Visit note: laboratory automation builder, sample-handling benches

The customer builds benches that move vials between trays, balances and analysers. They want a five-axis articulated robot arm to stand in the middle of each bench, and will assemble and service it in their own workshop. They need 60 a year.

**What it has to do**
- Reach 750 mm from shoulder to wrist, and serve stations all round itself.
- Carry 2 kg at the tool flange, with its centre of gravity up to 100 mm beyond the flange. Every axis must still reach 60°/s at full stretch.
- Return to a taught point within 0.3 mm.
- Pick up 18 mm vials of up to 100 g, and change tools without an operator.
- Notice when it has been bumped off position.

**What it has to fit**
- Four M10 inserts in the bench, on a 262 mm circle.
- Trays 100 mm high stand close by. Up to that height the foot, and whatever turns on it, must stay within a 360 mm circle, plugs and hoses excepted.
- Tools follow ISO 9409-1-31.5-4-M5. Air is at 5 bar.
- The controller has its own cabinet, built by the customer. Its cables end in two 25-pole D plugs, 5 A a contact.
- Wires must not sweep across the trays.

**Handling and safety**
- No more than 25 kg with its tool, so that it can be lifted onto the bench.
- With the power off, a person must be able to push the arm away by hand. It must not sink when someone hits the stop button.
- The room is dry and clean, and the arm works eight hours a day. Nobody wants to grease it.
- Worn drive parts must be replaceable with hand tools.

**Money**
They can pay about €6,500 for parts and assembly of one arm, without the cabinet. Processes and suppliers are open.

The designer's answer:

**1. What loads the arm**

The worst case is full stretch, level. The 2 kg then hangs 750 + 44 + 100 = 894 mm from the shoulder: 2 × 9.81 × 0.894 = 17.5 N m. With the arm's own weight and the load at the flange I estimate 39 N m at the shoulder and 12 N m at the elbow. The 100 mm beyond the flange add 2 × 9.81 × 0.1 = 2 N m to each, so I count on 41 and 14 N m, both still to be tested. The hand needs 2 × 9.81 × 0.144 = 2.8 N m for the load. For strength I take 30 N at the flange, which covers the load and a 0.4 kg tool.

**2. Keep the motors behind the joints**

Motors at the joints would save belts. But the hand's two motors weigh 1.4 kg, and at the wrist they would add 1.4 × 9.81 × 0.75 = 10.3 N m to the shoulder. I put them 155 mm behind the elbow, where they help to balance the forearm. The shoulder's and elbow's motors sit 158 mm behind the shoulder and take 1.75 × 9.81 × 0.158 = 2.7 N m off it.

Those tails need room to swing. A fork would hold the upper arm from both sides, but would box it in. One off-centre column leaves the upper arm on its inner side and the forearm in a second plane. The forearm's tail passes the slim part of the upper arm with more than 25 mm of air. The hand returns inward, so that its roll axis lies 12 mm from the waist's centre plane.

**3. Steppers, and enough reduction**

Servos with precision gearheads would be faster, but five sets would take much of the €6,500. Size 23 steppers with belts and chains suit the speed asked. Five of them need 20 contacts, which fit one plug.

| Axis | Ratio | Torque at standstill | Needed |
|---|---|---|---|
| Waist | 55:1 | 59.5 N m | acceleration only |
| Shoulder | 73:1 | 99 N m | 41 N m |
| Elbow | 33:1 | 36 N m | 14 N m |
| Pitch, roll | 10:1 | 7.2 N m | 2.8 N m from the load, at pitch |

A stepper keeps about half its torque at 900 rpm. At 60°/s the shoulder's motor turns at 10 × 73.4 = 734 rpm, so at least 49 N m remains. On the same count the 54 mm motor used elsewhere is sure of only 0.9 × 1.2 × 73.4 / 2 = 39.6 N m, which is too little. The shoulder therefore gets a 76 mm motor of 2 N m, run at 3 A.

The waist lifts nothing. Its motor pulley has 20 teeth instead of 15, which keeps the motor below 1,400 rpm at 150°/s.

**4. Belts first, chain last**

The three main axes share two belt stages: a 3GT belt to 72 teeth, then a 20 mm AT3 belt from 24 to 72. At the shoulder's peak the second belt pulls 565 N. Eight teeth in mesh bear 8 × 40 × 2 = 640 N.

The shoulder's last stage pulls 99.1 / 0.069 = 1.44 kN. An AT3 belt straight round the same diameters, without an idler, would have nine teeth in mesh and need to be 40 mm wide. A 270H chain takes about 14 mm and has a working load of 2.15 kN. Waist and shoulder use the same 10 and 51 teeth. The small sprocket walks round a fixed large one, and an adjustable idler takes up slack.

The elbow is 375 mm away, so a 25 mm steel-corded T5 belt drives it. Two 10 mm AT5 belts run down the forearm to coaxial shafts. The outer shaft tilts the hand; the inner one turns the flange through mitre gears.

**5. Joints without play**

Each main joint has two sealed deep-groove bearings in one through bore, which needs no grease. Spacers ground to length set the pairs at waist, elbow and pitch. At the shoulder one ring nut draws out the play and a second locks it.

The upper arm's frame is 34 mm aluminium plate, because two 13 mm bearings and their circlips fill 30 mm. 41 N m puts 41 / 0.051 = 804 N into each 5 × 34 mm chord, a mean of 4.7 MPa; twist, peak torque and the chords' bending beside the windows are still to be worked out. Windows take out weight. The forearm's beam is 30 mm plate.

**6. A full turn, with a stop**

Two fixed stops would cost some of the turn. A peg 133 mm from the axis instead tips a small toggle over and stops on it 0.8° beyond each end of 360°. At the waist's peak torque it presses with 59.5 / 0.133 = 447 N; the blow at full speed has yet to be calculated.

**7. Wires and air through the axes**

The loom is 16 mm across. It passes a 22 mm bore at the waist and 21 mm at the shoulder; what remains passes 13 mm at the elbow. It twists on these three axes instead of swinging outside. Four air lines end under the forearm, and only short tubes hang free from there to the tool changer and on to the gripper.

An encoder pinion on each first belt shows lost steps. A proximity sensor on each axis finds home.

**8. Power off, and stop pressed**

Brakes that lock would stop the arm sinking, but also stop a person pushing it away. I fitted none, and left the cabinet to feed the windings after a stop with direct current from a battery-backed supply, which holds the standstill torque above. That also holds against someone who is trapped, and drops the arm once the battery is flat. Before release the motors of shoulder, elbow and pitch need spring-applied brakes in its place that slip under a firm push. The model doesn't have these brakes yet. At the motors they must hold about 41 / 73.4 = 0.56 N m, 14 / 33.2 = 0.42 N m and, for the load alone, 2.8 / 10 = 0.28 N m. At full stretch under the 2 kg load, a push up at the wrist then takes at least (14 + 14) / 0.375 = 75 N to bend the elbow, and (41 + 41) / 0.75 = 109 N to turn the shoulder. The covers leave only 28, 27 and 20 mm behind these motors. Still to be worked out are brakes that fit there or deeper covers, motors with a rear shaft, the brakes' wires through the joints, and the slip torque, which must be tested at full stretch under the 2 kg load.

**9. Covers for 60 a year**

Injection moulds for eight shells can't be paid back at this volume. The shells are vacuum-formed in 2 mm ABS, with 3° of draft on the arms, and lapped seams on arms and skirt.

**Making**
- Base, turntable, arm frame, forearm beam, motor plates and hand body: 6061-T6, milled from plate. Paired bearing bores are cut in one set-up.
- Spools and large toothed pulleys: aluminium pulley bar, turned.
- Post, hubs and the shafts of elbow and hand: C45, turned. The lay shafts are 42CrMo4; those of waist and shoulder have milled, induction-hardened sprocket teeth.
- Large sprockets: C45, laser-cut, turned, then milled.
- Column: S235 channel welded to its foot, with seats and holes machined afterwards.
- Spacers: free-cutting steel, turned; three are ground.
- Bought: motors and their pulleys, the elbow's drive pulley, encoders, sensors, bearings, belts, chains, mitre gears, tool changer and gripper. The gripper opens from 15 to 21 mm and presses with 34 N.

**Assembly and service**
1. Build the base with disc, post and fixed sprocket.
2. Build the turntable with its drive, lower it over the post, cap it and close the chain.
3. Build the hand and fit it in the forearm; build the upper arm as a unit of its own.
4. Hang the upper arm on the column's hub, set both nuts and fit its chain.
5. Pass the forearm's shaft through the elbow; fit pulley, nut and belt.
6. Pull the loom through, close the arm's covers and bolt the column down; then fit its cover, the skirt and the tool.

**Check against the brief**
- Reach: met, 375 + 375 = 750 mm. All round: met, 360°.
- 2 kg at 60°/s: torque suffices on the estimates above; to be tested.
- 0.3 mm: not shown. It allows 0.3 × 69 / 750 = 0.03 mm of play at the waist's chain; play and flex must be added up, then tested.
- Vials: met; 18 mm lies between 15 and 21, and 1 N of weight needs a friction of only 1 / (2 × 34) = 0.015. Tool change: open; the changer works by air, but a stand for parked tools must still be drawn. The gripper is for vials; a 2 kg load needs another tool.
- Bump detection: to be tested. The encoder pinion has no shoe behind its belt, so the first belts must stay taut; if it skips, the motor plate needs one.
- Bench holes: met, four on 262 mm. Air: met at the gripper, which is rated at 5 bar; the changer's working pressure is to be confirmed. Plugs: met, two of 25 poles, with 3 A a contact at most against 5 A. Tool flange: met at the arm itself; behind the changer, whose tool plate has other holes, an ISO tool needs an adapter that the model lacks.
- Foot: met; the turning skirt reaches 163 mm from the axis, a 326 mm circle.
- Wires clear of trays: met for the loom; the free tubes near the hand are to be tested.
- Mass: met without brakes, 22.4 kg with tool; the brakes may add 25 − 22.4 = 2.6 kg at most, and are still to be weighed.
- Pushing by hand: missed while the battery-backed supply is on, as the shoulder then resists a push at the wrist with at least 99 / 0.75 = 132 N, besides the arm's weight. Once it is off too, nothing locks the joints; the effort is to be tested, also with the brakes.
- No sinking after a stop: missed by the arm itself, which sinks unless the cabinet's supply holds it; that supply is to be tested. A 15-minute battery means that the arm must be parked before it is switched off. If a power cut outlasts it, a raised arm falls; hence the brakes.
- Greasing: met at the ball bearings, which are sealed; chains, mitre gears and needle rollers have no grease supply, and their life without service is to be tested.
- Hand-tool service: met for motors, belts, chains and whole pulley pairs, though the forearm, and the free tubes at the hand, must come off for a new pitch belt, and the leads of the hand's motors and encoders must be unplugged for a new roll belt. The turntable must be lifted off for the waist's second belt and pulley pair, and the upper arm taken off for the elbow's; sprockets and lay shafts need the same. Missed for the bearings, which are pressed in, and for both mitre gears, trapped behind one: the workshop needs an internal puller and a draw bolt with discs, both worked by hand and to be tried on every seat.
- Eight hours a day: not shown; the motors' heat under closed covers is to be measured.
- Their own workshop: open; they must be asked whether they can press bearings, stake spools and grind spacers, or need these as finished units.
- €6,500: not costed; parts and assembly must be priced before release. Steppers, belts, formed covers and repeated drive parts serve it.

Some margins are thin. At its peak the elbow's belt pulls 36 / 0.0477 = 755 N, which must be set against its maker's rating, then tested. So must the 1.5 / 0.00716 = 209 N in the shoulder's first belt. The hand's long belts pull 226 N at peak, against an estimated 247 N; unless the maker confirms that figure, they must be wider. The elbow's key presses on the aluminium beam with 3,264 N / (11 × 2 mm) = 148 MPa at peak; its life under reversing load is to be calculated, and the key lengthened if need be.

design.py (build123d, millimetres) builds the pieces and their assembly, and ends with product, the parts list, where each made piece names the folder of its shop programs. Its other words: bodies: what moves as one, the first standing still; joins: how the copies of a body hold; joints: a tree, each at 0 in the pose drawn; stops: copies that meet at the end of a range; couples: gears, screws, belts and cables; cables: drawn only; order: each copy with the way it comes from, and how far; show: about six seconds of the product at work; stands: false if it is held, hung or bolted down; mounted: what a wall, door or bench holds; carries: the load of its use; yearly: how many are made in a year; spec: the ratings, loads, sizes and flows of such a product; drives: what moves each axis; tools: tool points with their payload. Part 1 of 5:

FILE: design.py
"""Five-axis bench arm with stepper, belt and chain drives under vacuum-formed covers; 750 mm reach, 2 kg payload."""

import math
from functools import cache

from build123d import *


# In each link x runs along it, y toward the column's side (the robot's left) and z across it.

SHOULDER_Z = 355
LINK = 375
HAND_Y = 12  # the roll axis, sideways from the waist
WAIST_TURN = 50  # from the base's front
UPPER_RISE = 38  # above level
ELBOW_BEND = 66
HAND_BEND = 43
WAIST_RANGE, ELBOW_RANGE, ROLL_RANGE = 180, 135, 180  # each way from home
SHOULDER_RANGE, PITCH_RANGE = 120, 130  # pitch is held to 120 while the changer's barbs face the forearm

# Fits, fasteners and bearings, to their standards
LEAD_IN = 0.4
PRESS = 0.07
SLIP = 0.04
GRIP, SEAT_GRIP = 0.03, 0.012  # dowel holes and the seats of outer rings are this much under size
CLEARANCE = {3: 3.4, 4: 4.5, 5: 5.5, 6: 6.6, 8: 8.5, 10: 11}
COARSE = {3: 0.5, 4: 0.7, 5: 0.8, 6: 1, 8: 1.25}
CAP_HEAD = {3: (5.5, 2.5), 4: (7, 3), 5: (8.5, 4), 6: (10, 5), 8: (13, 6)}  # ISO 4762: head, key
BUTTON_HEAD = {3: (5.7, 1.65, 2), 4: (7.6, 2.2, 2.5), 5: (9.5, 2.75, 3), 6: (10.5, 3.3, 4)}  # ISO 7380: head, height, key
SUNK_HEAD = {3: (6.72, 2), 4: (8.96, 2.5)}  # ISO 10642: head, key
BEARING = {688: (8, 16, 5), 6800: (10, 19, 5), 3000: (10, 26, 12), 6001: (12, 28, 8), 6201: (12, 32, 10), 6805: (25, 37, 7), 6005: (25, 47, 12), 6006: (30, 55, 13), 6008: (40, 68, 15)}  # bore, outside, width
INNER_RING = {688: 10.6, 6800: 12.9, 3000: 14.5, 6001: 17.1, 6201: 18.4, 6805: 28.8, 6005: 32, 6006: 38, 6008: 49}  # over the inner ring
CIRCLIP = {26: (1.2, 27.2, 2.8, 4.5), 28: (1.2, 29.4, 2.9, 4.8), 32: (1.2, 33.7, 3.2, 5.4), 47: (1.75, 49.5, 4.4, 6.4), 55: (2, 58, 5, 6.8), 68: (2.5, 71, 6.1, 7.8)}  # DIN 472: thickness, groove, width, lugs
CIRCLIP[37] = (1.5, 38.2, 2.3, 0)  # snap ring SB 37: a thin bearing leaves no room for lugs
GROOVE = {1.2: 1.3, 1.5: 1.6, 1.75: 1.85, 2: 2.15, 2.5: 2.65}  # width for each thickness
KEY_DEPTH = {3: (1.8, 1.4), 4: (2.5, 1.8), 5: (3, 2.3)}  # DIN 6885: in the shaft, in the hub
RING_NUT = {12: (1, 20, 4, 17), 20: (1, 26, 3.5, 25), 25: (1.5, 33, 4, 28.5), 30: (1.5, 38, 5, 36)}  # pitch, outside, height, bearing face
NOTCH = (4, 1.8, 1.1)  # for a hook spanner: width, depth, corner
THIN_NUT, SQUARE_NUT = (8, 13, 4), (8, 13, 6.5)  # ISO 4035 and DIN 557: thread, flats, height
DOWEL_D, DOWEL_PLAY = 5, 0.03  # a dowel is pressed into one piece, and has this play in the next
RIBBED_WASHER = {3: (3.2, 5.5, 0.45), 6: (6.4, 10, 0.7)}  # ribbed conical lock washers, pressed flat under heads that clamp thin metal
WAVE_WASHER = (4.3, 9, 0.5)  # DIN 137, pressed flat: it keeps a cover's screw tight as the plastic creeps

# Belts and chains
GT3, AT3, T5, AT5, CHAIN = "3GT", "AT3", "T5", "AT5", "270H"
PITCH = {GT3: 3, AT3: 3, T5: 5, AT5: 5, CHAIN: 8.5}
TOOTH = {GT3: (0.38, 1.28, 2.2, 1.3), AT3: (0.2, 1.2, 2.55, 1.6), T5: (0.42, 1.35, 3.3, 2.3), AT5: (0.61, 1.25, 3.8, 2.65)}  # pitch line over the tips, groove depth, mouth, floor; round teeth have straight flanks
BELT = {GT3: (0.8, 1.15, 1.9, 1), AT3: (0.6, 1.1, 2.4, 1.5), T5: (0.58, 1.2, 2.65, 1.8), AT5: (0.89, 1.2, 3.6, 2.5)}  # back over the pitch line, tooth height, root, tip
MOTOR_TEETH, PINION_TEETH, LARGE_TEETH, SPOOL_TEETH, TAIL_TEETH = 15, 12, 72, 24, 60
WAIST_TEETH = 20  # the waist lifts nothing, and its motor's larger pulley keeps that stepper under 1400 rpm
AT5_TEETH, WRIST_TEETH, DRIVE_TEETH, ELBOW_TEETH = 16, 40, 26, 60
SPROCKET_TEETH, WHEEL_TEETH = 10, 51
FIRST_W, SECOND_W, ELBOW_BELT_W, LONG_W = 9, 20, 25, 10
ROLLER_D, CHAIN_INSIDE, CHAIN_PLATE, CHAIN_H, CHAIN_PIN = 5, 4.75, 1.6, 8.6, 3.3  # chain 270H to ISO 10190; inner and outer plates are drawn equally thick
PIN_END, LINK_CLIP = 1, (6, 0.7, 0.8)  # the connecting link's spring clip: width, thickness, and how much longer its pins are
SPROCKET_T, SPROCKET_TIP, SPROCKET_BEVEL, SPROCKET_NECK = 4.3, 2, (1, 4.2), 16  # the teeth are bevelled on both sides: across, and down from the tips
CHAIN_SHIM = (12, 18, 0.5)  # lines a small sprocket up with its wheel

# A drive stage: z rises from the face of the frame that carries it, and the paired pulley's axle is its origin
MOTOR_SIDE, MOTOR_HOLES, MOTOR_PILOT, MOTOR_FLANGE, MOTOR_REAR = 56.4, 47.14, 38.1, 5, 14  # NEMA 23
MOTOR_L, SHOULDER_MOTOR_L = 54, 76
MOTOR_SHAFT, MOTOR_SHAFT_L, MOTOR_FLAT, MOTOR_LEADS = 8, 21, 7.5, 9
MOTOR_ROTOR, GROMMET = (35, 17), 1.5  # rotor's diameter, length of the flat
MOTOR_RATING = {MOTOR_L: (1.2, 3), SHOULDER_MOTOR_L: (2, 4)}  # holding torque, at so many A a phase
MOTOR_Y, MOTOR_Z = 31, 7
MAIN_SPAN, TAIL_SPAN = 84, 75.8  # motor behind the axle, for belts of 318 (324 at the waist) and 282
LAY_SPAN = 58.7  # axle to lay shaft, which stretches a belt of 270 by 0.5
SINK = 8  # a main axis's spool is wider by so much, and its axle stands so much lower than its motor plate
FIRST_Z, SPOOL_MID = 22, 8.5  # planes of the first belts, and of the long ones
SECOND_Z = SPOOL_MID - SINK / 2
MOTOR_PULLEY_Z, MOTOR_PULLEY_HUB, MOTOR_PULLEY_FACE, FLANGE_RIM = 2, 7, 10.3, 1.2
MOTOR_PULLEY_D = {MOTOR_TEETH: 18, WAIST_TEETH: 22}  # over hub and flanges
PULLEY_SCREW = (4, 5)  # one on the shaft's flat, and one square to it
PLATE_T, PLATE_SIDE, PLATE_NOSE, FOOT_X, FOOT_Y = 6, 58, (45, 8), 30, (-32, -12)  # motor plate, from the motor's axis
PLATE_BOLTS, PLATE_TRAVEL, PLATE_THREAD = [(38, -27), (38, -17)], 4, 13
ENCODER_X, ENCODER_SIDE, ENCODER_BUSH, ENCODER_SHAFT, ENCODER_SHAFT_L, ENCODER_TRAVEL = 36.5, 15, 9, 4, 20, 7
PINION_Z, PINION_L, PINION_PUSH, ENCODER_WASHER = 10, 10, 1.5, (9.2, 13, 0.5)
AXLE_D, AXLE_TIP, AXLE_STEP, AXLE_HEAD = 8, 11, 1, (12, 4)
COLLAR_L, AXLE_SPACER_L, COLLAR_D, COLLAR_FOOT = 3, 14.5, 11, (15, 2)
AXLE_TRAVEL, SLOT_NECK, SLOT_W, SLOT_LIP, SLOT_DEPTH = 4, 8.2, 13.5, 4, 12  # each axle slides in a T-slot of its own, to tension the belt on its spool
SPOOL_FLANGE_Z, SPOOL_Z, SPOOL_FACE = 0.8, 2, 13
SPOOL_SPIGOT, SPOOL_BORE, SPOOL_FLANGE_D = 19, 12, 30
STAKE, STAKE_STOCK = 0.6, 0.2  # a spool's end is rolled over into its flange's countersink; before that it is so much longer
LARGE_Z, LARGE_FACE, LARGE_HUB, RIM_T, DISH = 16.5, 11, 26, 4.5, 5
STAGE_H = COLLAR_L + 2 * BEARING[688][2] + AXLE_SPACER_L
SPOOL_END = STAGE_H - BEARING[688][2]
LAY_D, LAY_HEAD, LAY_HEAD_T, LAY_COLLAR_D, LAY_HUB_L, LAY_END = 12, 18, 3, 17, 20, 5
LAY_KEY = (4, 18)
WEB_T, WEB_BORE, WEB_SCREWS, WEB_FLANGE = 4, 21, 32, (39, 5)  # a second pulley is screwed to a steel flange
AXLE_X, LAY_R = -74.2, 100.5  # the arm's axles behind the shoulder; a lay shaft from its large sprocket, for a chain of 58 pitches
ELBOW_LAY_ANGLE = 79  # round the axle, for a belt of 1115
IDLER_ARM, IDLER_ANGLE = 34, 110  # chain idler: from the lay shaft, and round it
IDLER_RACE, IDLER_W, IDLER_HUB, IDLER_COLLAR, IDLER_STUD = 12, 7, 8.5, (15, 1.2), (8, 10)
WHEEL_BORE, WHEEL_SCREWS, TARGET_R = 46, 62, 55
WHEEL_SLOT = 1  # a large sprocket's second dowel has so much way, toward and from the first
SENSOR_D, SENSOR_L, SENSOR_GAP = 8, 40, 1

# Base
BASE_D, BASE_T, DISC_D, DISC_T, DISC_CHAMFER = 290, 22, 232, 10, 1.5
DISC_HOLE_D, DISC_HOLE_AT = 8, (95, 230)
DISC_POCKET_R, DISC_POCKET_DEPTH = (48, 110), 7
DISC_DOWEL_HOLE = 5.3  # the post's spigot centres the disc, and the post's dowels only pass through it
BOLT_CIRCLE, BOLT_POCKET_D, BOLT_POCKET_DEPTH = 262, 22, 12  # the pockets are open to the rim; four M10 to the bench
PLUG_ANGLES, PLUG_FLAT_R, PLUG_Z = (165, 195), 141, 11  # two flats at the back
PLUG_SCREWS, PLUG_NOSE, PLUG_REAR, PLUG_WINDOW, PLUG_PLATE = 47.04, (39, 8.5), (41.3, 10.7), (42.5, 12), (62, 20, 1.5)  # DB-25
INLET_ANGLE, INLET_PITCH, INLET_WALL = 248, 12, 6  # four air inlets on a third flat
INLET_FLAT_R, PLUG_FLANGE_T, PLUG_DEPTH, JACK_POST = 142, 1, 6, (5, 5, 8)
GALLERY_R, GALLERY_DEPTH, TUNNEL_W, PLUG_WAY = (58, 112), 18, 28, 42  # cable ways under the base
BAND_T, BAND_Z, BAND_ARC = 0.2, (1, 21), (261, 250)  # where the hazard tape starts, and how far it runs
STOP_R, PEG_ANGLE, PEG_D, PEG_L, PEG_Z = 133, 113, 10, 65, 25
TOGGLE_Z, TOGGLE_W, TOGGLE_T, TOGGLE_L, TOGGLE_LEAN, TOGGLE_PIN = 13, 8, 8, 17, 45, (4, 28)  # the stop that allows one full turn
TOGGLE_SLOT = (34.2, 9, 15)
DISC_TOP = BASE_T + DISC_T

# Waist: a turntable on two bearings round a hollow post
POST_FLANGE_D, POST_FLANGE_T, POST_SPIGOT_L, POST_BORE, POST_SHOULDER_Z = 78, 5.5, 6, 22, 50
POST_DOWEL_L, POST_DOWEL_Z = 30, 12
HUB_D, HUB_FLANGE_D, HUB_FLANGE_T, HUB_SCREWS, HUB_TOP = 76, 94, 8, 85, 101
CAP_D, CAP_T, CAP_SCREWS = 66, 5, 31
TABLE_CENTRE, TABLE_R, TABLE_Z, TABLE_T, TABLE_RIM_T = (-22, 33), 107, 72, 20, 8
TABLE_STEP = (56, -52)  # the underside is thinned ahead of this x, clear of the column's screws and dowel, and inside of this y
WAIST_MOTOR, WAIST_SKEW = (0, 99), 7  # the drive is turned about its motor, so that its pulleys clear the skirt
WAIST_LIFT, BELT_RECESS, LAY_LAND = 4, (17, 37), 26  # it is let into the turntable, so that they clear the chain; the recess's radii at spool and pulley, and the land left in it
HOUSING_D, HOUSING_FLANGE_D, HOUSING_FLANGE_T, HOUSING_SCREWS, HOUSING_NOSE = 38, 54, 5, 46, 6  # its nose reaches down into the second pulley
WAIST_SENSOR_ANGLE = 320
SLIDE_ANGLE, SLIDE_R, SLIDE_TRAVEL = 30, 73, (6, 4)  # the idler post: past the lay shaft, from the waist, and its way in and out
SLIDE, SLIDE_POCKET, SLIDE_FOOT_T, SLIDE_SCREWS, ADJUSTER_L = (26, 16, 4), 10, 10, 14, 25
LOCK_WASHER = (6.4, 12, 1.6)
TABLE_TOP = TABLE_Z + TABLE_T
WHEEL_Z = DISC_TOP + POST_FLANGE_T

# Column
COLUMN_W, COLUMN_DEPTH, COLUMN_WALL, COLUMN_Y, COLUMN_TOP = 80, 30, 6, 60, 386
COLUMN_FOOT, COLUMN_FOOT_Y, COLUMN_FOOT_T = (116, 42), 50, 8  # its notch is flush with the channel's inside, so that the waist motor has its whole travel
COLUMN_BOLTS = [(x, y) for x in (-50, 50) for y in (58, 82)]
COLUMN_DOWELS, COLUMN_DOWEL = [(x, 70) for x in (-50, 50)], (6, 20)
HUB_SEAT_D, HUB_SEAT_DEPTH = 64, 0.5  # this spot face, the foot's sole and all their holes are cut after welding
LOOM_Z, LOOM_SLOT, EDGING = 127, (40, 20), (0.8, 1)
COVER_T, COVER_BEND, COVER_FOOT, COVER_SCREW_Z, COVER_TOP_Y = 1.5, 1.5, 156, (221, 321), (65, 83)
COLUMN_CHAMFER = 1  # clears the cover's bend
COVER_EAVE = COLUMN_Y - 2
COVER_SCREW_X = (COLUMN_W - COLUMN_WALL) / 2
COLUMN_FACE, HUB_Y = COLUMN_Y + COLUMN_DEPTH, COLUMN_Y + HUB_SEAT_DEPTH

# Shoulder and upper arm
SHOULDER_FLANGE_D, SHOULDER_FLANGE_T, SHOULDER_SCREWS, SHOULDER_NECK, SHOULDER_BORE = 62, 8.5, 52, 42, 21
WHEEL_FLANGE_D, WHEEL_FLANGE_T, SHOULDER_SHANK, HUB_DOWEL_L = 76, 7, 37, 12
CHAIN_Y = 28.5
FRAME_Y, FRAME_T = -21, 34  # the column's side of the upper arm frame
TONGUE_W, FRAME_W, FRAME_HUB_W, FRAME_HUB_END, FRAME_BOSS, CHORD_T, CORNER_R = 40, 56, 80, 58, 22, 5, 6.5
FRAME_WINDOWS = [(42, 97), (117, 172), (198, 252), (272, 328)]
TAIL_WINDOW, TAIL_WEB, LOOM_CHANNEL = (-85, -44, 37), 22, 16  # two windows, and the web between them that carries the axles
TAIL_RECESS = (-108, 28)  # the shoulder's second belt runs in it: its rear end, and how far it reaches past the axle
UPPER_SCREW_X, PILLAR_W = (107, 262), 14
BOSS_D, BOSS_BORE, BOSS_END = 36, 20, 19.5
CARRIER_T, CARRIER_D, CARRIER_EAR, CARRIER_JAW, CARRIER_SLIT, CARRIER_NOSE = 14, 48, 35, 19, 3, 8.5
CARRIER_H, CARRIER_POST, CARRIER_CRANK = 33, 20, 45  # the clamp lies behind the boss's bearing, and a post reaches up to the idler: height, its inner face, its angle to the slit
BRACKET_W, BRACKET_T, BRACKET_TOP, BRACKET_X, BRACKET_Y, BRACKET_SCREW_Y = 20, 2, 21, 20, (-50, -2), (-44, -30)
ELBOW_BELT_Y, DRIVE_FLANGE = -70, (44, 1)
ROLLER_AT, ROLLER_OD, ROLLER_TRAVEL, ROLLER_HUB, ROLLER_GRIP, ROLLER_LUG = (185, 18), 30, 8, (18, 21), 21, 32  # the elbow belt's tension roller; its slot takes up 4 of belt

# Elbow and forearm
ELBOW_BORE, ELBOW_COLLAR_D, ELBOW_COLLAR_Y, ELBOW_SHANK, ELBOW_SEAT = 13, 32, 20, 27, 22
ELBOW_NECK, ELBOW_THREAD, ELBOW_RUN_OUT = (45, 61.5), 20, 3.5  # the pitch belt runs past the neck, and the roll belt past the nut
ELBOW_KEY, ELBOW_HUB_L, ELBOW_HUB_D, ELBOW_FACE, ELBOW_DISH, ELBOW_TARGET_R = (5, 16), 20, 40, 26, 18, 32
BEAM_Y, BEAM_T, BEAM_W = 94, 30, 52
BEAM_WINDOWS = [(28, 68), (88, 136), (143, 193), (200, 246), (253, 293), (311, 336)]
TAIL_MOTOR_X, TONGUE_WINDOW = -155.4, (-62, -28)
FORE_SCREW_X, AIR_X = (78, 302), (213, 233, 277, 326)
WRIST_SENSOR_AT, WRIST_SENSOR, SENSOR_SLOT = (LINK - 24, 9), (5, 16), 7
WRIST_NUT, WRIST_NUT_SEAT = (5, 7, 2), (11.8, 1.5)  # a wrist sensor's lock nut: thread, flats, height; its spot face takes a nut driver
TAIL_AXLE_X = TAIL_MOTOR_X + TAIL_SPAN
TAIL_SLOT = (-(AXLE_TRAVEL + SQUARE_NUT[1]) / 2, 38)  # from behind the axle, and so far on into the window
BEAM_MID = BEAM_Y - BEAM_T / 2

# Wrist and hand
MITRE_MODULE, MITRE_TEETH, MITRE_FACE, MITRE_NOSE, MITRE_BACK, MITRE_HUB, MITRE_THINNING = 1.25, 25, 7.5, 9.4, 21, 20, 0.02
MITRE_BOSS, MITRE_HEEL = 17, 17  # round the keyway ahead of the teeth; where the hub begins
MITRE_SHIM, MITRE_WASHER, MITRE_THREAD_L = (10, 13, 0.2), (4.3, 12, 1.6), 12  # the shims set the mesh, and a screw draws each gear against its bearing
TOOL_ROLL = 34  # from home
INNER_TURN = (90 - 180 / MITRE_TEETH - TOOL_ROLL) % (360 / MITRE_TEETH)  # at which the two gears mesh
PITCH_FLANGE_D, PITCH_FLANGE_T, PITCH_SCREWS, PITCH_BORE, PITCH_END = 36, 8, 29, 14, 99
INNER_D, INNER_END, INNER_KEY, PITCH_KEY, WRIST_FACE, ROLL_HUB_TOP, ROLL_RECESS = 12.5, 2, (3, 10), (4, 10), 13, 22, (36, 7)
HAND_W, HAND_LEG_T, HAND_LEG_R, HAND_NOSE, HAND_SIDES = 32, 8, 25, 36, (-15, 17)
ROLL_BACK, ROLL_SHOULDER_D = 18, 22
STRAP_W, STRAP_Y, STRAP_END = 10, (-22.5, -17.5), 5
HAND_CBORE = (6, 3.2)
HAND_SCREW_X, HAND_CORNER_R, HAND_ROOT_R = 22, 1.6, 3
FLANGE_D, FLANGE_Z, FLANGE_T = 50, 37, 7
FLANGE_SCREWS, FLANGE_PILOT, FLANGE_RECESS = 31.5, (40, 2), (20, 4)  # ISO 9409-1-31.5-4-M5, with its pin hole of 5

# Tool
MASTER_T, MASTER_GRIP, TOOL_PLATE_T, ADAPTER_T, CHANGER_PISTON, PORT_R = 23, 10, 16, 7, (20, 10), 24.4
LOCK_BALL, LOCK_R, LOCK_Z, LOCK_STROKE = 5, 9, 6, 1.7  # air drives three balls out of the changer's spigot, into a groove in its tool plate
CHANGER_PINS, CHANGER_PIN = (17, 0, 160), (4, 6)  # two pins carry the roll torque across the changer: their radius and angles
ADAPTER_SCREWS = [(x, y) for x in (-10, 10) for y in (-17.5, 17.5)]
ADAPTER_DOWELS, ADAPTER_DOWEL = [(0, y) for y in (-8, 8)], (3, 14)
DIAMOND_LAND, DIAMOND_FLANK = 0.8, 30  # the second is a diamond pin, which only clocks gripper and tool plate
GRIPPER, GRIPPER_SCREWS, GRIPPER_PORT_Z, GUIDE = (30.6, 23.6, 46), 22, (16, 26), (38, 12, 7.5)  # 16 mm parallel gripper
FINGER, FINGER_GAP, FINGER_STROKE, FINGER_ROOT = (5, 8, 15), 15, 3, 5
BARB_HEX, BARB_THREAD, BARB_L, BARB_D, TUBE_D = 7, 4, 7, (2.1, 2.5), 3
SLEEVE, SLEEVE_SEAT = (5.5, 11), (3.4, 3)  # a marker sleeve, and the collar over which it is stretched
MASTER_PORTS, PLATE_PORTS = [(165, 6), (195, 6), (165, 17), (195, 17)], [(245, 5), (295, 5)]  # angle, depth
MASTER_HOLES, PLATE_HOLES = [(angle, 8, 3) for angle in (55, 80, 105)], [(92, 7, 2.5), *[(angle, 11, 5) for angle in (55, 80, 105)]]  # the mouths of plugged drillings: angle, depth, size
TIE, TIE_HEAD, TIE_BITE = (2.5, 1), 4.5, 0.4  # the four tubes lie side by side in their ties: the strap, its head, and how far it squeezes them

# The loom's way and its clips
LOOM_Y, LOOM_OUT, LOOM_KNUCKLE, LOOM_FORE = 79, -82, -94.5, 110
LOOM_DIP = (38, 274)  # between these it lies in the frame, under the elbow belt, which so comes off without unthreading it
CLIP_BASE, CLIP_STRAP, COLUMN_CLIP_Z, BASE_CLIP_X = (12, 12, 1.5), (4, 0.7), (200, 300), -38
LOOM_CLIP, ARM_CLIP, FOREARM_CLIP = (16.2, 16.2, 13), (12.4, 12.4, 8.5), (22, 4, LOOM_FORE - BEAM_Y)  # opening, and its height over the base
TAIL_CLIP, TAIL_CLIP_X, EDGE_CLIP, EDGE_CLIP_X = (11, 3.4, 21), -21, (5.6, 3.4, 9), -62  # between them the hand's motor and encoder leads arch over the roll belt

# Covers
WALL, LAP_GAP, DRAFT, SEAM_LOW, LAP_TOP, EDGE_R = 2, 0.3, 3, -5, 8.5, 8
SEAT_D, SEAT_DEPTH = 10, 0.3  # a formed wall varies, so its screws sit in spot faces
HOUSING = (-195, 85, -92, 47, 99)  # tail, front, outer side, column's side, half depth
HOUSING_R, HOUSING_TAIL_R, HOUSING_NOSE_R = 10, 16, 28
UPPER_Y, UPPER_H, FLARE = -11, 40, (143, 8)
KNUCKLE_R, KNUCKLE_X, KNUCKLE_Y, KNUCKLE_RAMP = 55, 294, (-103, 10), (304, 318, 336)
ROOT_R, TAIL_ROOT_R, CREASE_R = 4, 6, 16  # blends: arm into housing, neck into tail box, and the bends of the sides
SHOULDER_HOLE, ELBOW_HOLE, WRIST_HOLE = 60, 38, 62
FORE_Y, FORE_H, FORE_EDGE_R = (42, 118), 38, 7
TAIL_BOX, NECK_X = (-192, -106, 22, 136, 72), (-45, 0)
BULGE_Y, BULGE_X, BULGE_H, BULGE_R, BULGE_BLEND = 137, (316, 348), 17, 19, 10
HAND_R, HAND_TUBE_R, HAND_POLE = 29, 26, 28  # the ball has a flat for its screw
BALL_BLEND, BARREL_BLEND = 10, 1.5  # into the tube round the roll axis
DRUM = [(123, 35), (114, 95), (110.5, 97.5), (107.5, 106)]  # radius, height
DOME_R, DOME_TOP_R, DOME_TOP, WING = 65, 33, 138, (20, 126)
COLLAR_R, COLLAR_TOP, COLLAR_DRAFT = 45, 154, 7
SKIRT_SEAM, SKIRT_LAP, SKIRT_SCREW_R, SKIRT_SCREW_ANGLES, SKIRT_POCKET_W = 59.5, 11, 100, (24, 156, 215, 337), 15


def tan(angle):
    return math.tan(math.radians(angle))


def polar(r, angle, centre=(0, 0)):
    return centre[0] + r * math.cos(math.radians(angle)), centre[1] + r * math.sin(math.radians(angle))


def round_places(d, count, start=45):
    return [polar(d / 2, start + k * 360 / count) for k in range(count)]


def bearing_to(point, centre=(0, 0)):
    """The direction of point from centre, in degrees."""
    return math.degrees(math.atan2(point[1] - centre[1], point[0] - centre[0]))


def lay_beside(axle):
    """Where a lay shaft stands that suits both its chain and its belt."""
    reach = math.hypot(*axle)
    return polar(LAY_R, bearing_to(axle) + math.degrees(math.acos((LAY_R**2 + reach**2 - LAY_SPAN**2) / (2 * LAY_R * reach))))


def right(x, y, z):
    """A place in a link whose z points to the robot's right."""
    return Location((x, y, z), (90, 0, 0))


def left(x, y, z):
    return Location((x, y, z), (-90, 0, 0))


def spun(angle):
    return Rot(0, 0, angle)


def up(z):
    return Pos(0, 0, z)


FLIP = Rot(180, 0, 0)
RADIAL = Rot(0, 90, 0)  # z along what was x

# Where each link stands
TURRET = spun(-90)
BASE = TURRET * spun(-WAIST_TURN)
UPPER = TURRET * up(SHOULDER_Z) * Rot(0, -UPPER_RISE, 0)
FORE = UPPER * Pos(LINK, 0, 0) * Rot(0, ELBOW_BEND, 0)
HAND = FORE * Pos(LINK, HAND_Y, 0) * Rot(0, HAND_BEND, 0)
TOOL = HAND * RADIAL * spun(TOOL_ROLL)
SKIRT_SCREW_PLACES = [Pos(*polar(SKIRT_SCREW_R, angle, TABLE_CENTRE)) * spun(angle) for angle in SKIRT_SCREW_ANGLES]


# Belts and chains. A loop is its kind and its wheels, clockwise, each (x, y, teeth); a wheel on its back has teeth below 0.
def pitch_r(teeth, kind):
    return PITCH[kind] / 2 / math.sin(math.pi / teeth) if kind == CHAIN else teeth * PITCH[kind] / (2 * math.pi)


@cache
def wraps(loop):
    """For each wheel: centre, radius, the direction in which the loop meets it, its wrap, and the pitches on it and in the run after it."""
    kind, *wheels = loop
    circles = [(Vector(x, y), pitch_r(teeth, kind)) for x, y, teeth in wheels]
    pairs = list(zip(circles, circles[1:] + circles[:1]))
    leaves = [math.atan2((b - a).Y, (b - a).X) + math.acos((ra - rb) / (b - a).length) for (a, ra), (b, rb) in pairs]
    runs = [math.sqrt((b - a).length ** 2 - (ra - rb) ** 2) / PITCH[kind] for (a, ra), (b, rb) in pairs]
    turns = [math.copysign(math.copysign(1, r) * (leaves[k - 1] - leaves[k]) % math.tau, r) for k, (_, r) in enumerate(circles)]
    seated = [turn * wheel[2] / math.tau for turn, wheel in zip(turns, wheels)]
    step = 2 if kind == CHAIN else 1
    stretch = (step * round((sum(seated) + sum(runs)) / step) - sum(seated)) / sum(runs)
    return [(*circles[k], leaves[k - 1], turns[k], seated[k], runs[k] * stretch) for k in range(len(wheels))]


def loop_teeth(loop):
    return round(sum(seated + run for *_, seated, run in wraps(loop)))


def on_loop(loop, s, h=0):
    """The point s pitches along the loop and h outside its pitch line."""
    parts = wraps(loop)
    s %= loop_teeth(loop)
    for (centre, r, meets, turn, seated, run), (ahead, r_ahead, *_) in zip(parts, parts[1:] + parts[:1]):
        angle = meets - turn * min(s / seated, 1)
        out = Vector(math.cos(angle), math.sin(angle))
        if s <= seated + run + 1e-6:
            return centre + out * (r + h) + (ahead - centre + out * (r_ahead - r)) * max((s - seated) / run, 0)
        s -= seated + run


def first_tooth(loop, turn):
    """Where along the loop a tooth or roller lies, when its first wheel stands at turn."""
    return ((wraps(loop)[0][2] - math.radians(turn)) * loop[1][2] / math.tau) % 1


def meshed(loop, turn, k):
    """The angle at which wheel k of the loop takes its teeth."""
    parts = wraps(loop)
    ahead = (first_tooth(loop, turn) - sum(seated + run for *_, seated, run in parts[:k])) % 1
    return math.degrees(parts[k][2]) + 180 * (loop[k + 1][2] < 0) - ahead * 360 / loop[k + 1][2]


def first_loop(teeth, span, motor_teeth=MOTOR_TEETH):
    """Large pulley, motor pulley, and the encoder's pinion, which is pushed a little into the upper run."""
    (centre, r, meets, *_), _ = wraps((GT3, (0, 0, teeth), (-span, MOTOR_Y, motor_teeth)))
    x = ENCODER_X - span
    y = (r - pitch_r(PINION_TEETH, GT3) + PINION_PUSH - x * math.cos(meets)) / math.sin(meets)
    return GT3, (0, 0, teeth), (-span, MOTOR_Y, motor_teeth), (x, y, PINION_TEETH)


WAIST_AXLE = polar(math.hypot(MAIN_SPAN, MOTOR_Y), bearing_to((-MAIN_SPAN, -MOTOR_Y)) - WAIST_SKEW, WAIST_MOTOR)
WAIST_LAY, SHOULDER_LAY, ELBOW_LAY = lay_beside(WAIST_AXLE), lay_beside((AXLE_X, 0)), polar(LAY_SPAN, ELBOW_LAY_ANGLE, (AXLE_X, 0))
FRAME_OUT, BEAM_IN = FRAME_Y - FRAME_T, BEAM_Y - BEAM_T

WAIST_LOOP, MAIN_LOOP, TAIL_LOOP = first_loop(LARGE_TEETH, MAIN_SPAN, WAIST_TEETH), first_loop(LARGE_TEETH, MAIN_SPAN), first_loop(TAIL_TEETH, TAIL_SPAN)
SECOND_LOOP = (AT3, (0, 0, LARGE_TEETH), (-LAY_SPAN, 0, SPOOL_TEETH))
IDLER_AT = polar(IDLER_ARM, IDLER_ANGLE, (LAY_R, 0))  # with the lay shaft on x; from here it takes up 3 of chain
CHAIN_LOOP = (CHAIN, (0, 0, WHEEL_TEETH), (*IDLER_AT, -SPROCKET_TEETH), (LAY_R, 0, SPROCKET_TEETH))
ELBOW_LOOP = (T5, (LINK, 0, ELBOW_TEETH), (*ELBOW_LAY, DRIVE_TEETH), (*ROLLER_AT, -(ROLLER_OD / 2 + BELT[T5][0]) * math.tau / PITCH[T5]))
LONG_LOOP = (AT5, (LINK, 0, WRIST_TEETH), (TAIL_AXLE_X, 0, AT5_TEETH))
SLIDE_AT = spun(bearing_to(WAIST_LAY) + SLIDE_ANGLE) * Pos(SLIDE_R, 0)
SLIDE_IDLER = polar(math.hypot(*IDLER_AT), bearing_to(IDLER_AT) - SLIDE_ANGLE, (-SLIDE_R, 0))  # seen from its post

# The five drives, always in this order: waist, shoulder, elbow, pitch, roll
AXES = ["waist", "shoulder", "elbow", "pitch", "roll"]
STAGES = [TURRET * Pos(*WAIST_AXLE, TABLE_Z + WAIST_LIFT) * spun(-WAIST_SKEW) * Rot(0, 180, 0), UPPER * right(AXLE_X, FRAME_OUT, 0), UPPER * left(AXLE_X, FRAME_Y + SINK, 0), FORE * right(TAIL_AXLE_X, BEAM_IN, 0), FORE * left(TAIL_AXLE_X, BEAM_Y, 0)]
AXLE_SEATS = [stage * up(-SINK) for stage in STAGES[:3]] + STAGES[3:]
FIRST_LOOPS = [WAIST_LOOP] + [MAIN_LOOP] * 2 + [TAIL_LOOP] * 2
MOTOR_SEATS = [stage * Pos(*loop[2][:2], MOTOR_Z) for stage, loop in zip(STAGES, FIRST_LOOPS)]
MOTOR_LENGTHS = [SHOULDER_MOTOR_L if axis == "shoulder" else MOTOR_L for axis in AXES]
MOTORS = [seat * spun(turn) for seat, turn in zip(MOTOR_SEATS, (0, 90, 90, 0, 0))]  # the leads leave along x
ROTORS = [seat * spun(meshed(loop, 0, 1)) for seat, loop in zip(MOTOR_SEATS, FIRST_LOOPS)]
ENCODERS = [stage * Pos(*loop[3][:2], MOTOR_Z) for stage, loop in zip(STAGES, FIRST_LOOPS)]
PINIONS = [place * spun(meshed(loop, 0, 2)) for place, loop in zip(ENCODERS, FIRST_LOOPS)]
PULLEY_TAPS = [up((MOTOR_PULLEY_HUB + FLANGE_RIM) / 2) * spun(angle) * RADIAL for angle in (0, 90)]

# Each chain lies with its lay shaft on x; the shoulder's z points away from the column
CHAINS = [TURRET * up(WHEEL_Z + SPROCKET_T / 2) * spun(bearing_to(WAIST_LAY)), UPPER * right(0, CHAIN_Y, 0) * spun(bearing_to(SHOULDER_LAY))]
SHOULDER_HUB = TURRET * right(0, HUB_Y, SHOULDER_Z)
WHEELS = [BASE * up(WHEEL_Z), SHOULDER_HUB * up(HUB_Y - CHAIN_Y - SPROCKET_T / 2)]
WHEEL_TURNS = [-WAIST_TURN - bearing_to(WAIST_LAY), -UPPER_RISE - bearing_to(SHOULDER_LAY)]
SPROCKETS = [chain * Pos(LAY_R, 0, 0) * spun(meshed(CHAIN_LOOP, turn, 2)) for chain, turn in zip(CHAINS, WHEEL_TURNS)]
IDLERS = [chain * Pos(*IDLER_AT, 0) * spun(meshed(CHAIN_LOOP, turn, 1)) for chain, turn in zip(CHAINS, WHEEL_TURNS)]

# Lay shafts: z runs from the sprocket, or from under the head, toward the nut, and the keys lie on x
T5_PULLEY_L = FRAME_OUT - ELBOW_BELT_Y + ELBOW_FACE / 2 + DRIVE_FLANGE[1]
LAYS = [*[place * up(-SPROCKET_T / 2) for place in SPROCKETS], UPPER * right(ELBOW_LAY[0], FRAME_OUT - T5_PULLEY_L + LAY_HEAD_T, ELBOW_LAY[1]) * spun(meshed(ELBOW_LOOP, -ELBOW_BEND, 1)) * FLIP]
WAIST_LAY_L = TABLE_TOP + HOUSING_FLANGE_T - WHEEL_Z
SHOULDER_LAY_L = CHAIN_Y + SPROCKET_T / 2 - FRAME_OUT + LAY_HUB_L
ELBOW_LAY_L = T5_PULLEY_L - LAY_HEAD_T + FRAME_T + SINK + LAY_HUB_L
LAY_LENGTHS = [WAIST_LAY_L, SHOULDER_LAY_L, ELBOW_LAY_L]
PULLEY_HUBS = [LAYS[1] * up(SHOULDER_LAY_L - LAY_HUB_L), LAYS[2] * up(ELBOW_LAY_L - LAY_HUB_L)]
SPOOL_TOP = SPOOL_Z + SPOOL_FACE
WAIST_WEB_Z = TABLE_Z + WAIST_LIFT - SPOOL_TOP - WHEEL_Z
SECOND_PULLEYS = [LAYS[0] * up(WAIST_WEB_Z), *[hub * up(SPOOL_TOP) * FLIP for hub in PULLEY_HUBS]]


def seen_from(frame, place):
    return frame.inverse() * place


def turn_of(place):
    return bearing_to(tuple(place.x_axis.direction))


SECOND_BELTS = [stage * Pos((at := seen_from(stage, pulley).position).X, at.Y, SECOND_Z) * spun(bearing_to(tuple(at))) for stage, pulley in zip(STAGES, SECOND_PULLEYS)]
SECOND_TURNS = [turn_of(seen_from(belt, pulley)) for belt, pulley in zip(SECOND_BELTS, SECOND_PULLEYS)]
SPOOLS = [belt * Pos(-LAY_SPAN, 0, -SECOND_Z) * spun(meshed(SECOND_LOOP, turn, 1)) for belt, turn in zip(SECOND_BELTS, SECOND_TURNS)]

# Wrist: z of both shafts points from the hand toward the forearm's outer side
MITRE_APEX = HAND * left(0, 0, 0)
INNER_SHAFT = MITRE_APEX * spun(INNER_TURN)
WRIST_PULLEYS = [MITRE_APEX * up(BEAM_IN - HAND_Y) * FLIP, INNER_SHAFT * up(BEAM_Y - HAND_Y)]
LONG_BELTS = [FORE * right(0, BEAM_IN - SPOOL_MID, 0), FORE * left(0, BEAM_Y + SPOOL_MID, 0)]
LONG_TURNS = [turn_of(seen_from(belt, pulley)) for belt, pulley in zip(LONG_BELTS, WRIST_PULLEYS)]
SPOOLS += [stage * spun(meshed(LONG_LOOP, turn, 1)) for stage, turn in zip(STAGES[3:], LONG_TURNS)]
MITRE_END = MITRE_NOSE + LEAD_IN  # each gear stands proud of its shaft
MITRE_KEY_Z = MITRE_END + INNER_KEY[1] / 2
MITRE_KEYWAY = (INNER_KEY[0], INNER_KEY[1] + 4), MITRE_KEY_Z - 2  # open at the shaft's end: its sizes, its middle
ELBOW_SHAFT = FORE * left(0, 0, 0)
ELBOW_PULLEY = FORE * right(0, FRAME_OUT, 0)
ELBOW_BELT = UPPER * right(0, ELBOW_BELT_Y, 0)

ELBOW_ENDS = (FRAME_OUT - ELBOW_HUB_L - RING_NUT[25][2] - 1.5, BEAM_Y + RING_NUT[ELBOW_THREAD][2] + 1.5)
ELBOW_KEY_AT = [(BEARING[6005][0], FRAME_OUT - ELBOW_HUB_L / 2 + 1), (ELBOW_SEAT, BEAM_MID)]
PITCH_KEY_Z = BEAM_IN - HAND_Y - SPOOL_Z - WRIST_FACE / 2
INNER_KEY_Z = BEAM_Y - HAND_Y + ROLL_RECESS[1] + INNER_KEY[1] / 2 + 0.5
LAY_KEY_Z = [[], [SHOULDER_LAY_L - LAY_HUB_L / 2 - 0.5], [(T5_PULLEY_L - LAY_HEAD_T) / 2, ELBOW_LAY_L - LAY_HUB_L / 2 - 0.5]]
LAY_SIZES = [6201, 6001, 6001]
LAY_BEARING_Z = [(TABLE_Z - HOUSING_NOSE - WHEEL_Z, WAIST_LAY_L), (CHAIN_Y + SPROCKET_T / 2 - BOSS_END, SHOULDER_LAY_L - LAY_HUB_L), (T5_PULLEY_L - LAY_HEAD_T, ELBOW_LAY_L - LAY_HUB_L - SINK)]
LAY_SPACER_L = [high - low - 2 * BEARING[size][2] for size, (low, high) in zip(LAY_SIZES, LAY_BEARING_Z)]
SHOULDER_HUB_L = HUB_Y - FRAME_OUT + 2 * RING_NUT[30][2] + 1

# Frames, fittings and screws; z points out of the work
FRAME, BEAM = UPPER * right(0, FRAME_Y, 0), FORE * right(0, BEAM_Y, 0)
TOGGLE = spun(PEG_ANGLE + 180) * Pos(STOP_R, 0, TOGGLE_Z) * RADIAL * spun(180)  # z along its pin, x up
PLUGS = [spun(angle) * Pos(PLUG_FLAT_R, 0, PLUG_Z) * RADIAL for angle in PLUG_ANGLES]
INLETS = [spun(INLET_ANGLE) * Pos(INLET_FLAT_R, (k - 1.5) * INLET_PITCH, GALLERY_DEPTH / 2) * RADIAL for k in range(4)]
OUTLETS = [FORE * Pos(x, BEAM_MID, -BEAM_W / 2) * FLIP for x in AIR_X]
HUB_BOLTS = round_places(HUB_SCREWS, 6, 0)
HOUSING_BOLTS = [Pos(*WAIST_LAY) * Pos(*at) for at in round_places(HOUSING_SCREWS, 4)]
SLIDE_BOLTS = [(side * SLIDE_SCREWS / 2, 0) for side in (-1, 1)]
ADJUSTER = SLIDE_AT * Pos(SLIDE[0] / 2, 0, SLIDE_POCKET / 2) * RADIAL  # from the turntable's underside
ADJUSTER_REACH = 30
WHEEL_DOWELS, HUB_DOWEL = [polar(WHEEL_SCREWS / 2, angle) for angle in (0, 90)], polar(SHOULDER_SCREWS / 2, 90)
COVER_SCREWS = [left(side * COVER_SCREW_X, COLUMN_FACE + COVER_T, z) for z in COVER_SCREW_Z for side in (-1, 1)]
COVER_SCREWS += [Pos(side * COVER_SCREW_X, y, COLUMN_TOP + COVER_T) for y in COVER_TOP_Y for side in (-1, 1)]
UPPER_SCREWS = [UPPER * Pos(x, FRAME_Y - FRAME_T / 2, 0) * side * up(UPPER_H - SEAT_DEPTH) for side in (Pos(), FLIP) for x in UPPER_SCREW_X]
FORE_SCREWS = [FORE * Pos(x, BEAM_MID, 0) * side * up(FORE_H - SEAT_DEPTH) for side in (Pos(), FLIP) for x in FORE_SCREW_X]
CARRIER = CHAINS[1] * Pos(LAY_R, 0, IDLER_HUB + CARRIER_H) * spun(IDLER_ANGLE + CARRIER_CRANK) * FLIP
CARRIER_SCREW = left(5.5 - CARRIER_EAR, CARRIER_JAW / 2, CARRIER_T / 2)  # its head faces out from under the frame, where a key reaches it
RISER = MOTOR_SEATS[2] * up(-MOTOR_Z - SINK)
BRACKET = UPPER * Pos(BRACKET_X, 0, -FRAME_HUB_W / 2) * Rot(0, 180, 0)
BRACKET_EAR = math.sqrt(TARGET_R**2 - BRACKET_X**2) - FRAME_HUB_W / 2
BRACKET_SCREWS = [BRACKET * Pos(0, y, BRACKET_T) for y in BRACKET_SCREW_Y]

# Each sensor meets its target within about 60 degrees of home, and the controller counts on from there
TARGET = Pos(*polar(TARGET_R, 0))
ELBOW_TARGET = Pos(-ELBOW_TARGET_R, 0, SPOOL_Z) * FLIP
WRIST_TARGET = Pos(-math.hypot(LINK - WRIST_SENSOR_AT[0], WRIST_SENSOR_AT[1]), 0, SPOOL_Z) * FLIP
TARGET_HEAD = 4
SENSORS = [
    TURRET * Pos(*polar(TARGET_R, WAIST_SENSOR_ANGLE), WHEEL_Z + SPROCKET_T + TARGET_HEAD + SENSOR_GAP) * FLIP,
    BRACKET * left(0, CHAIN_Y - SPROCKET_T / 2 - TARGET_HEAD - SENSOR_GAP, BRACKET_EAR),
    UPPER * right(LINK - ELBOW_TARGET_R, FRAME_OUT - SPOOL_Z + SENSOR_GAP, 0),
]
WRIST_SENSORS = [FORE * right(WRIST_SENSOR_AT[0], BEAM_IN - SPOOL_Z + SENSOR_GAP, WRIST_SENSOR_AT[1]), FORE * left(WRIST_SENSOR_AT[0], BEAM_Y + SPOOL_Z - SENSOR_GAP, -WRIST_SENSOR_AT[1])]
WRIST_NUTS = [sensor * up(SENSOR_GAP - SPOOL_Z - WRIST_NUT_SEAT[1]) for sensor in WRIST_SENSORS]


def port_place(angle, depth):
    return spun(angle) * Pos(PORT_R, 0, depth) * RADIAL


MASTER = TOOL * up(FLANGE_Z + FLANGE_T)
TOOL_PLATE = MASTER * up(MASTER_T)
LOCKS = [spun(120 * k) * Pos(LOCK_R, 0, LOCK_Z) * RADIAL for k in range(3)]
GRIPPER_BASE = TOOL_PLATE * up(TOOL_PLATE_T + ADAPTER_T)
GRIPPER_PORTS = [Pos(GRIPPER[0] / 2, 0, z) * RADIAL for z in GRIPPER_PORT_Z]
FINGERS = [GRIPPER_BASE * spun(angle) * Pos(FINGER_GAP / 2, 0, GRIPPER[2] + GUIDE[2]) for angle in (0, 180)]


# Covers. Each skin takes grow: 0 is the outside, -WALL the inside, and above 0 the lap that closes over the other half.
def drafted(plan, grow, height, creases=()):
    """A prism over the corners of plan that leans in from the seam; it is rounded at each x of creases."""
    with BuildPart() as prism:
        with BuildSketch(Plane.XY.offset(SEAM_LOW)) as foot:
            Polygon(*plan, align=None)
            offset(amount=grow - SEAM_LOW * tan(DRAFT), kind=Kind.INTERSECTION)
            if creases:
                fillet([foot.vertices().sort_by_distance(corner)[0] for corner in plan if corner[0] in creases], CREASE_R)
        extrude(amount=height + grow - SEAM_LOW, taper=DRAFT)
    return prism.part


def oblong(x0, x1, y0, y1):
    return [(x0, y0), (x1, y0), (x1, y1), (x0, y1)]


def link_side(ridge, radius, grow):
    """A link's side: along the points of ridge, round its far axis and down to the seam."""
    r, ridge = radius + grow, [(x, z + grow) for x, z in ridge]
    x, z = ridge[-1]
    meets = math.degrees(math.atan2(z, x - LINK) - math.acos(r / math.hypot(x - LINK, z)))
    with BuildSketch(Plane.XZ) as side:
        with BuildLine():
            nose = CenterArc((LINK, 0), r, DRAFT, meets - DRAFT)
            foot = (LINK + r / math.cos(math.radians(DRAFT)) - SEAM_LOW * tan(DRAFT), SEAM_LOW)
            Polyline(nose @ 0, foot, (ridge[0][0], SEAM_LOW), *ridge, nose @ 1)
        make_face()
    return side.sketch


def border(faces):
    edges = [edge for face in faces for edge in face.edges()]
    return [edge for edge in edges if sum(edge.is_same(other) for other in edges) == 1]


def flanks(part, low=-math.inf, high=math.inf):
    """The edges round a link's sides between those y, where they meet its back."""
    sides = [face for face in part.faces() if abs(face.normal_at().Y) > 0.5 and low < face.center().Y < high]
    return [edge for edge in border(sides) if edge.center().Z > SEAM_LOW + 0.1]


@cache
def upper_skin(grow):
    """Housing and arm are drawn too wide, and blended; their outer side is then cut in one."""
    (tail, front, outer, inner, depth), (ramp, wide, inside), end = HOUSING, KNUCKLE_RAMP, LINK + 2 * KNUCKLE_R
    root, beyond = front - 15, 2 * outer
    with BuildPart() as housing:
        with BuildSketch(Plane.XZ) as side:
            with BuildLine():
                brow = CenterArc((0, 0), depth + grow, 90, math.degrees(math.acos((front + grow - 1) / (depth + grow))) - 90)
                Polyline(brow @ 1, (front + grow + 1, SEAM_LOW), (tail - grow, SEAM_LOW), (tail - grow + (depth - SEAM_LOW) * tan(DRAFT), depth + grow), brow @ 0)
            make_face()
            fillet(side.vertices().filter_by(lambda v: v.Y > 0).sort_by(Axis.X)[0], HOUSING_TAIL_R + grow)
            fillet(side.vertices().filter_by(lambda v: v.Y > 0).sort_by(Axis.X)[-1], HOUSING_NOSE_R + grow)
        extrude(amount=LINK, both=True)
        add(drafted(oblong(-LINK, LINK, beyond, inner), grow, 2 * depth), mode=Mode.INTERSECT)
        fillet(flanks(housing.part, outer), HOUSING_R + grow)
    inner_side = [(root, beyond), (end, beyond), (end, KNUCKLE_Y[1]), (inside, KNUCKLE_Y[1]), (ramp, UPPER_Y), (FLARE[0], UPPER_Y), (root, FLARE[1])]
    outer_side = [(-LINK, outer), (ramp, outer), (wide, KNUCKLE_Y[0]), (end, KNUCKLE_Y[0]), (end, LINK), (-LINK, LINK)]
    with BuildPart() as skin:
        extrude(link_side([(root + 5, UPPER_H), (KNUCKLE_X, UPPER_H)], KNUCKLE_R, grow), amount=LINK, both=True)
        add(drafted(inner_side, grow, 2 * KNUCKLE_R, (FLARE[0], ramp, inside)), mode=Mode.INTERSECT)
        fillet([edge for edge in flanks(skin.part, outer) if edge.center().X > root + 6], EDGE_R + grow)
        add(housing.part)
        fillet(skin.edges().sort_by_distance((front, outer, UPPER_H + grow))[0], ROOT_R - grow)
        add(drafted(outer_side, grow, 2 * depth, (ramp, wide)), mode=Mode.INTERSECT)
        fillet(flanks(skin.part, high=HOUSING_R + outer), EDGE_R + grow)
    return skin.part

@cache
def forearm_skin(grow):
    (tail, front, inner, outer, depth), end = TAIL_BOX, LINK + 2 * FORE_H
    with BuildPart() as bulge:
        extrude(link_side([(BULGE_X[0], BULGE_H)], FORE_H, grow), amount=LINK, both=True)
        add(drafted(oblong(0, end, BEAM_Y, BULGE_Y), grow, 2 * FORE_H), mode=Mode.INTERSECT)
        fillet([edge for edge in flanks(bulge.part, FORE_Y[1]) if edge.center().X > BULGE_X[0] + 1], BULGE_R + grow)
        rise = (BULGE_Y - FORE_Y[1]) / (BULGE_X[1] - BULGE_X[0] - 4)
        ramp = [(BULGE_X[1] - (BULGE_Y - BEAM_MID) / rise, BEAM_MID), (end, BEAM_MID), (end, BULGE_Y + 20), (BULGE_X[1] + 20 / rise, BULGE_Y + 20)]
        add(drafted(ramp, grow, 2 * FORE_H), mode=Mode.INTERSECT)
        slope = bulge.faces().filter_by(GeomType.PLANE).filter_by(lambda face: face.normal_at().Y > 0.5).sort_by(Axis.X)[0]
        fillet([edge for edge in slope.edges() if edge.center().Z > SEAM_LOW + 0.1 and edge.center().X > BULGE_X[0] + 0.5], BULGE_BLEND + grow)
    plan = [(-LINK, inner), (NECK_X[0], inner), (NECK_X[1], FORE_Y[0]), (end, FORE_Y[0]), (end, FORE_Y[1]), (NECK_X[1], FORE_Y[1]), (NECK_X[0], outer), (-LINK, outer)]
    with BuildPart() as skin:
        extrude(link_side([(front - 20, FORE_H)], FORE_H, grow), amount=LINK, both=True)
        add(drafted(oblong(tail, front, -LINK / 2, LINK / 2), grow, depth))
        add(drafted(plan, grow, 2 * depth, NECK_X), mode=Mode.INTERSECT)
        fillet(skin.edges().filter_by(Axis.Y).group_by(Axis.Z)[-1], EDGE_R + grow)
        fillet(skin.edges().filter_by(Axis.Y).sort_by_distance((front, BEAM_MID, FORE_H))[0], TAIL_ROOT_R - grow)
        fillet(flanks(skin.part), FORE_EDGE_R + grow)
        add(bulge.part)
    return skin.part


def slice_of(part, low, high):
    with BuildPart() as cut:
        add(part)
        split(bisect_by=Plane.XY.offset(high), keep=Keep.BOTTOM)
        if low > SEAM_LOW:
            split(bisect_by=Plane.XY.offset(low), keep=Keep.TOP)
    return cut.part


def lap(skin, grow):
    """The step in which a top shell closes over the bottom one."""
    with BuildPart() as band:
        add(slice_of(skin(LAP_GAP + grow), SEAM_LOW, LAP_TOP + grow * tan(22.5)))
        chamfer(band.faces().filter_by(Plane.XY).sort_by(Axis.Z)[-1].edges(), WALL)
    return band.part


@cache
def shell_room(skin, lapped):
    """What a half shell is formed over."""
    with BuildPart() as room:
        add(skin(-WALL))
        if lapped:
            add(lap(skin, 0))
    return room.part


def half_shell(skin, lapped):
    with BuildPart() as shell:
        add(skin(0))
        if lapped:
            add(lap(skin, WALL))
        add(shell_room(skin, lapped), mode=Mode.SUBTRACT)
        if not lapped:
            split(bisect_by=Plane.XY, keep=Keep.TOP)
    return shell.part


def upper_shell(lapped):
    with BuildPart() as shell:
        add(half_shell(upper_skin, lapped))
        with BuildSketch(Plane.XZ.offset(-UPPER_Y)):
            for x, d in ((0, SHOULDER_HOLE), (LINK, ELBOW_HOLE)):
                with Locations((x, -d / 2)):
                    SlotCenterToCenter(d, d, rotation=90)
        extrude(amount=-COLUMN_W, mode=Mode.SUBTRACT)
        with Locations(*[(x, FRAME_Y - FRAME_T / 2, UPPER_H) for x in UPPER_SCREW_X]):
            CounterBoreHole(CLEARANCE[4] / 2, SEAT_D / 2, SEAT_DEPTH, 2 * WALL)
    return shell.part


def make_upper_arm_top_shell():
    return upper_shell(True)


def make_upper_arm_bottom_shell():
    return mirror(upper_shell(False), Plane.XY)


def forearm_shell(lapped):
    with BuildPart() as shell:
        add(half_shell(forearm_skin, lapped))
        with BuildSketch(Plane.XZ.offset(-BEAM_MID)):
            for x, d in ((0, ELBOW_HOLE), (LINK, WRIST_HOLE)):
                with Locations((x, -d / 2)):
                    SlotCenterToCenter(d, d, rotation=90)
        extrude(amount=BEAM_MID, mode=Mode.SUBTRACT)
        with Locations(*[(x, BEAM_MID, FORE_H) for x in FORE_SCREW_X]):
            CounterBoreHole(CLEARANCE[4] / 2, SEAT_D / 2, SEAT_DEPTH, 2 * WALL)
        if not lapped:
            with Locations(*[(x, BEAM_MID, FORE_H) for x in AIR_X]):
                Hole(BARB_HEX / 2 + 1, 2 * WALL)
    return shell.part


def make_forearm_top_shell():
    return forearm_shell(True)


def make_forearm_bottom_shell():
    return mirror(forearm_shell(False), Plane.XY)


@cache
def drum(grow):
    """The skirt's round part, without the four pockets in which its screws sit."""
    (hem, low), *rest = DRUM
    with BuildPart() as part:
        with BuildSketch(Plane.XZ) as side:
            corners = [(hem + 10 * (hem - rest[0][0]) / (rest[0][1] - low), low - 10), *rest]
            Polygon(*corners, *[(-r, z) for r, z in corners[::-1]], align=None)
            if grow:
                offset(amount=grow, kind=Kind.INTERSECTION)
            fillet(side.vertices().group_by(Axis.Y)[-1], 5 + grow)
            split(bisect_by=Plane.YZ)
        revolve(axis=Axis.Z)
        split(bisect_by=Plane.XY.offset(low), keep=Keep.TOP)
    return Pos(*TABLE_CENTRE) * part.part


@cache
def skirt_skin(grow, collar):
    top = DRUM[-1][1]
    with BuildPart() as dome:
        for z in (top - 4, DOME_TOP + grow):
            with BuildSketch(Plane.XY.offset(z)):
                with BuildLine():
                    CenterArc((0, 0), DOME_R, 180, 180)
                    Polyline((DOME_R, 0), (DOME_R, COLUMN_FACE), WING, (-WING[0], WING[1]), (-DOME_R, COLUMN_FACE), (-DOME_R, 0))
                make_face()
                slope = (DOME_R - DOME_TOP_R) / (DOME_TOP - top)
                offset(amount=grow * math.hypot(1, slope) - (z - top) * slope, kind=Kind.INTERSECTION)
        loft(ruled=True)
        fillet(dome.edges().group_by(Axis.Z)[-1], 8 + grow)
    with BuildPart() as skin:
        add(drum(grow))
        add(dome.part)
        if collar:
            with BuildPart() as tower:
                with BuildSketch(Plane.XY.offset(TABLE_TOP)):
                    with Locations((0, COLUMN_FACE / 2)):
                        SlotCenterToCenter(COLUMN_FACE, 2 * (COLLAR_R + grow + (COLLAR_TOP - TABLE_TOP) * tan(COLLAR_DRAFT)), rotation=90)
                extrude(amount=COLLAR_TOP + grow - TABLE_TOP, taper=COLLAR_DRAFT)
                fillet(tower.edges().group_by(Axis.Z)[-1], 3.5 + grow)
        with BuildSketch(Plane.XY.offset(TABLE_TOP + WALL + grow)):
            for place in SKIRT_SCREW_PLACES:
                with Locations(place * Pos(SKIRT_POCKET_W, 0)):
                    SlotCenterToCenter(2 * SKIRT_POCKET_W, SKIRT_POCKET_W - 1.8 * grow)  # the sheet thins in them
        extrude(amount=DOME_TOP - TABLE_TOP, taper=-8, mode=Mode.SUBTRACT)
        if not grow:
            pockets = [face for face in skin.faces() if min((face.center() - (place * up(TABLE_TOP + 8)).position).length for place in SKIRT_SCREW_PLACES) < 10]
            fillet(border(pockets), 1.5)
    return skin.part


def skirt_lap(grow, end):
    """The band of the outer half that closes over the inner one, up to y = end."""
    with BuildPart() as band:
        add(drum(grow))
        split(bisect_by=Plane.XZ.offset(-end), keep=Keep.TOP)
        chamfer(band.faces().sort_by(Axis.Y)[-1].edges().sort_by(Axis.Z)[1:], WALL)
    return band.part


@cache
def outer_skirt_room():
    with BuildPart() as room:
        add(skirt_skin(-WALL, True))
        add(skirt_lap(LAP_GAP, SKIRT_SEAM + WALL))
    return room.part


def make_inner_skirt():
    with BuildPart() as skirt:
        add(skirt_skin(0, False))
        add(skirt_skin(-WALL, False), mode=Mode.SUBTRACT)
        split(bisect_by=Plane.XZ.offset(-SKIRT_SEAM + LAP_GAP), keep=Keep.TOP)
        with Locations(*[place * Pos(0, 0, TABLE_TOP + WALL) for place in SKIRT_SCREW_PLACES[2:]]):
            CounterBoreHole(CLEARANCE[4] / 2, SEAT_D / 2, SEAT_DEPTH, 2 * WALL)
    return skirt.part


def make_outer_skirt():
    with BuildPart() as skirt:
        add(skirt_skin(0, True))
        split(bisect_by=Plane.XZ.offset(-SKIRT_SEAM - 1), keep=Keep.BOTTOM)
        add(skirt_lap(LAP_GAP + WALL, SKIRT_SEAM + WALL * (1 + tan(22.5))))
        add(outer_skirt_room(), mode=Mode.SUBTRACT)
        split(bisect_by=Plane.XZ.offset(SKIRT_LAP - SKIRT_SEAM), keep=Keep.BOTTOM)
        with BuildSketch(Plane.XY.offset(TABLE_TOP)) as notch:  # round the dome and the column
            Rectangle(2 * DOME_R + 2, 2 * (SKIRT_SEAM + 1))
            Rectangle(COLUMN_W + 1, 2 * (COLUMN_FACE + 1.5))
            fillet(notch.vertices().group_by(Axis.Y)[-1], 2.6)
        extrude(amount=COLLAR_TOP, mode=Mode.SUBTRACT)
        with Locations(*[place * Pos(0, 0, TABLE_TOP + WALL) for place in SKIRT_SCREW_PLACES[:2]]):
            CounterBoreHole(CLEARANCE[4] / 2, SEAT_D / 2, SEAT_DEPTH, 2 * WALL)
    return skirt.part
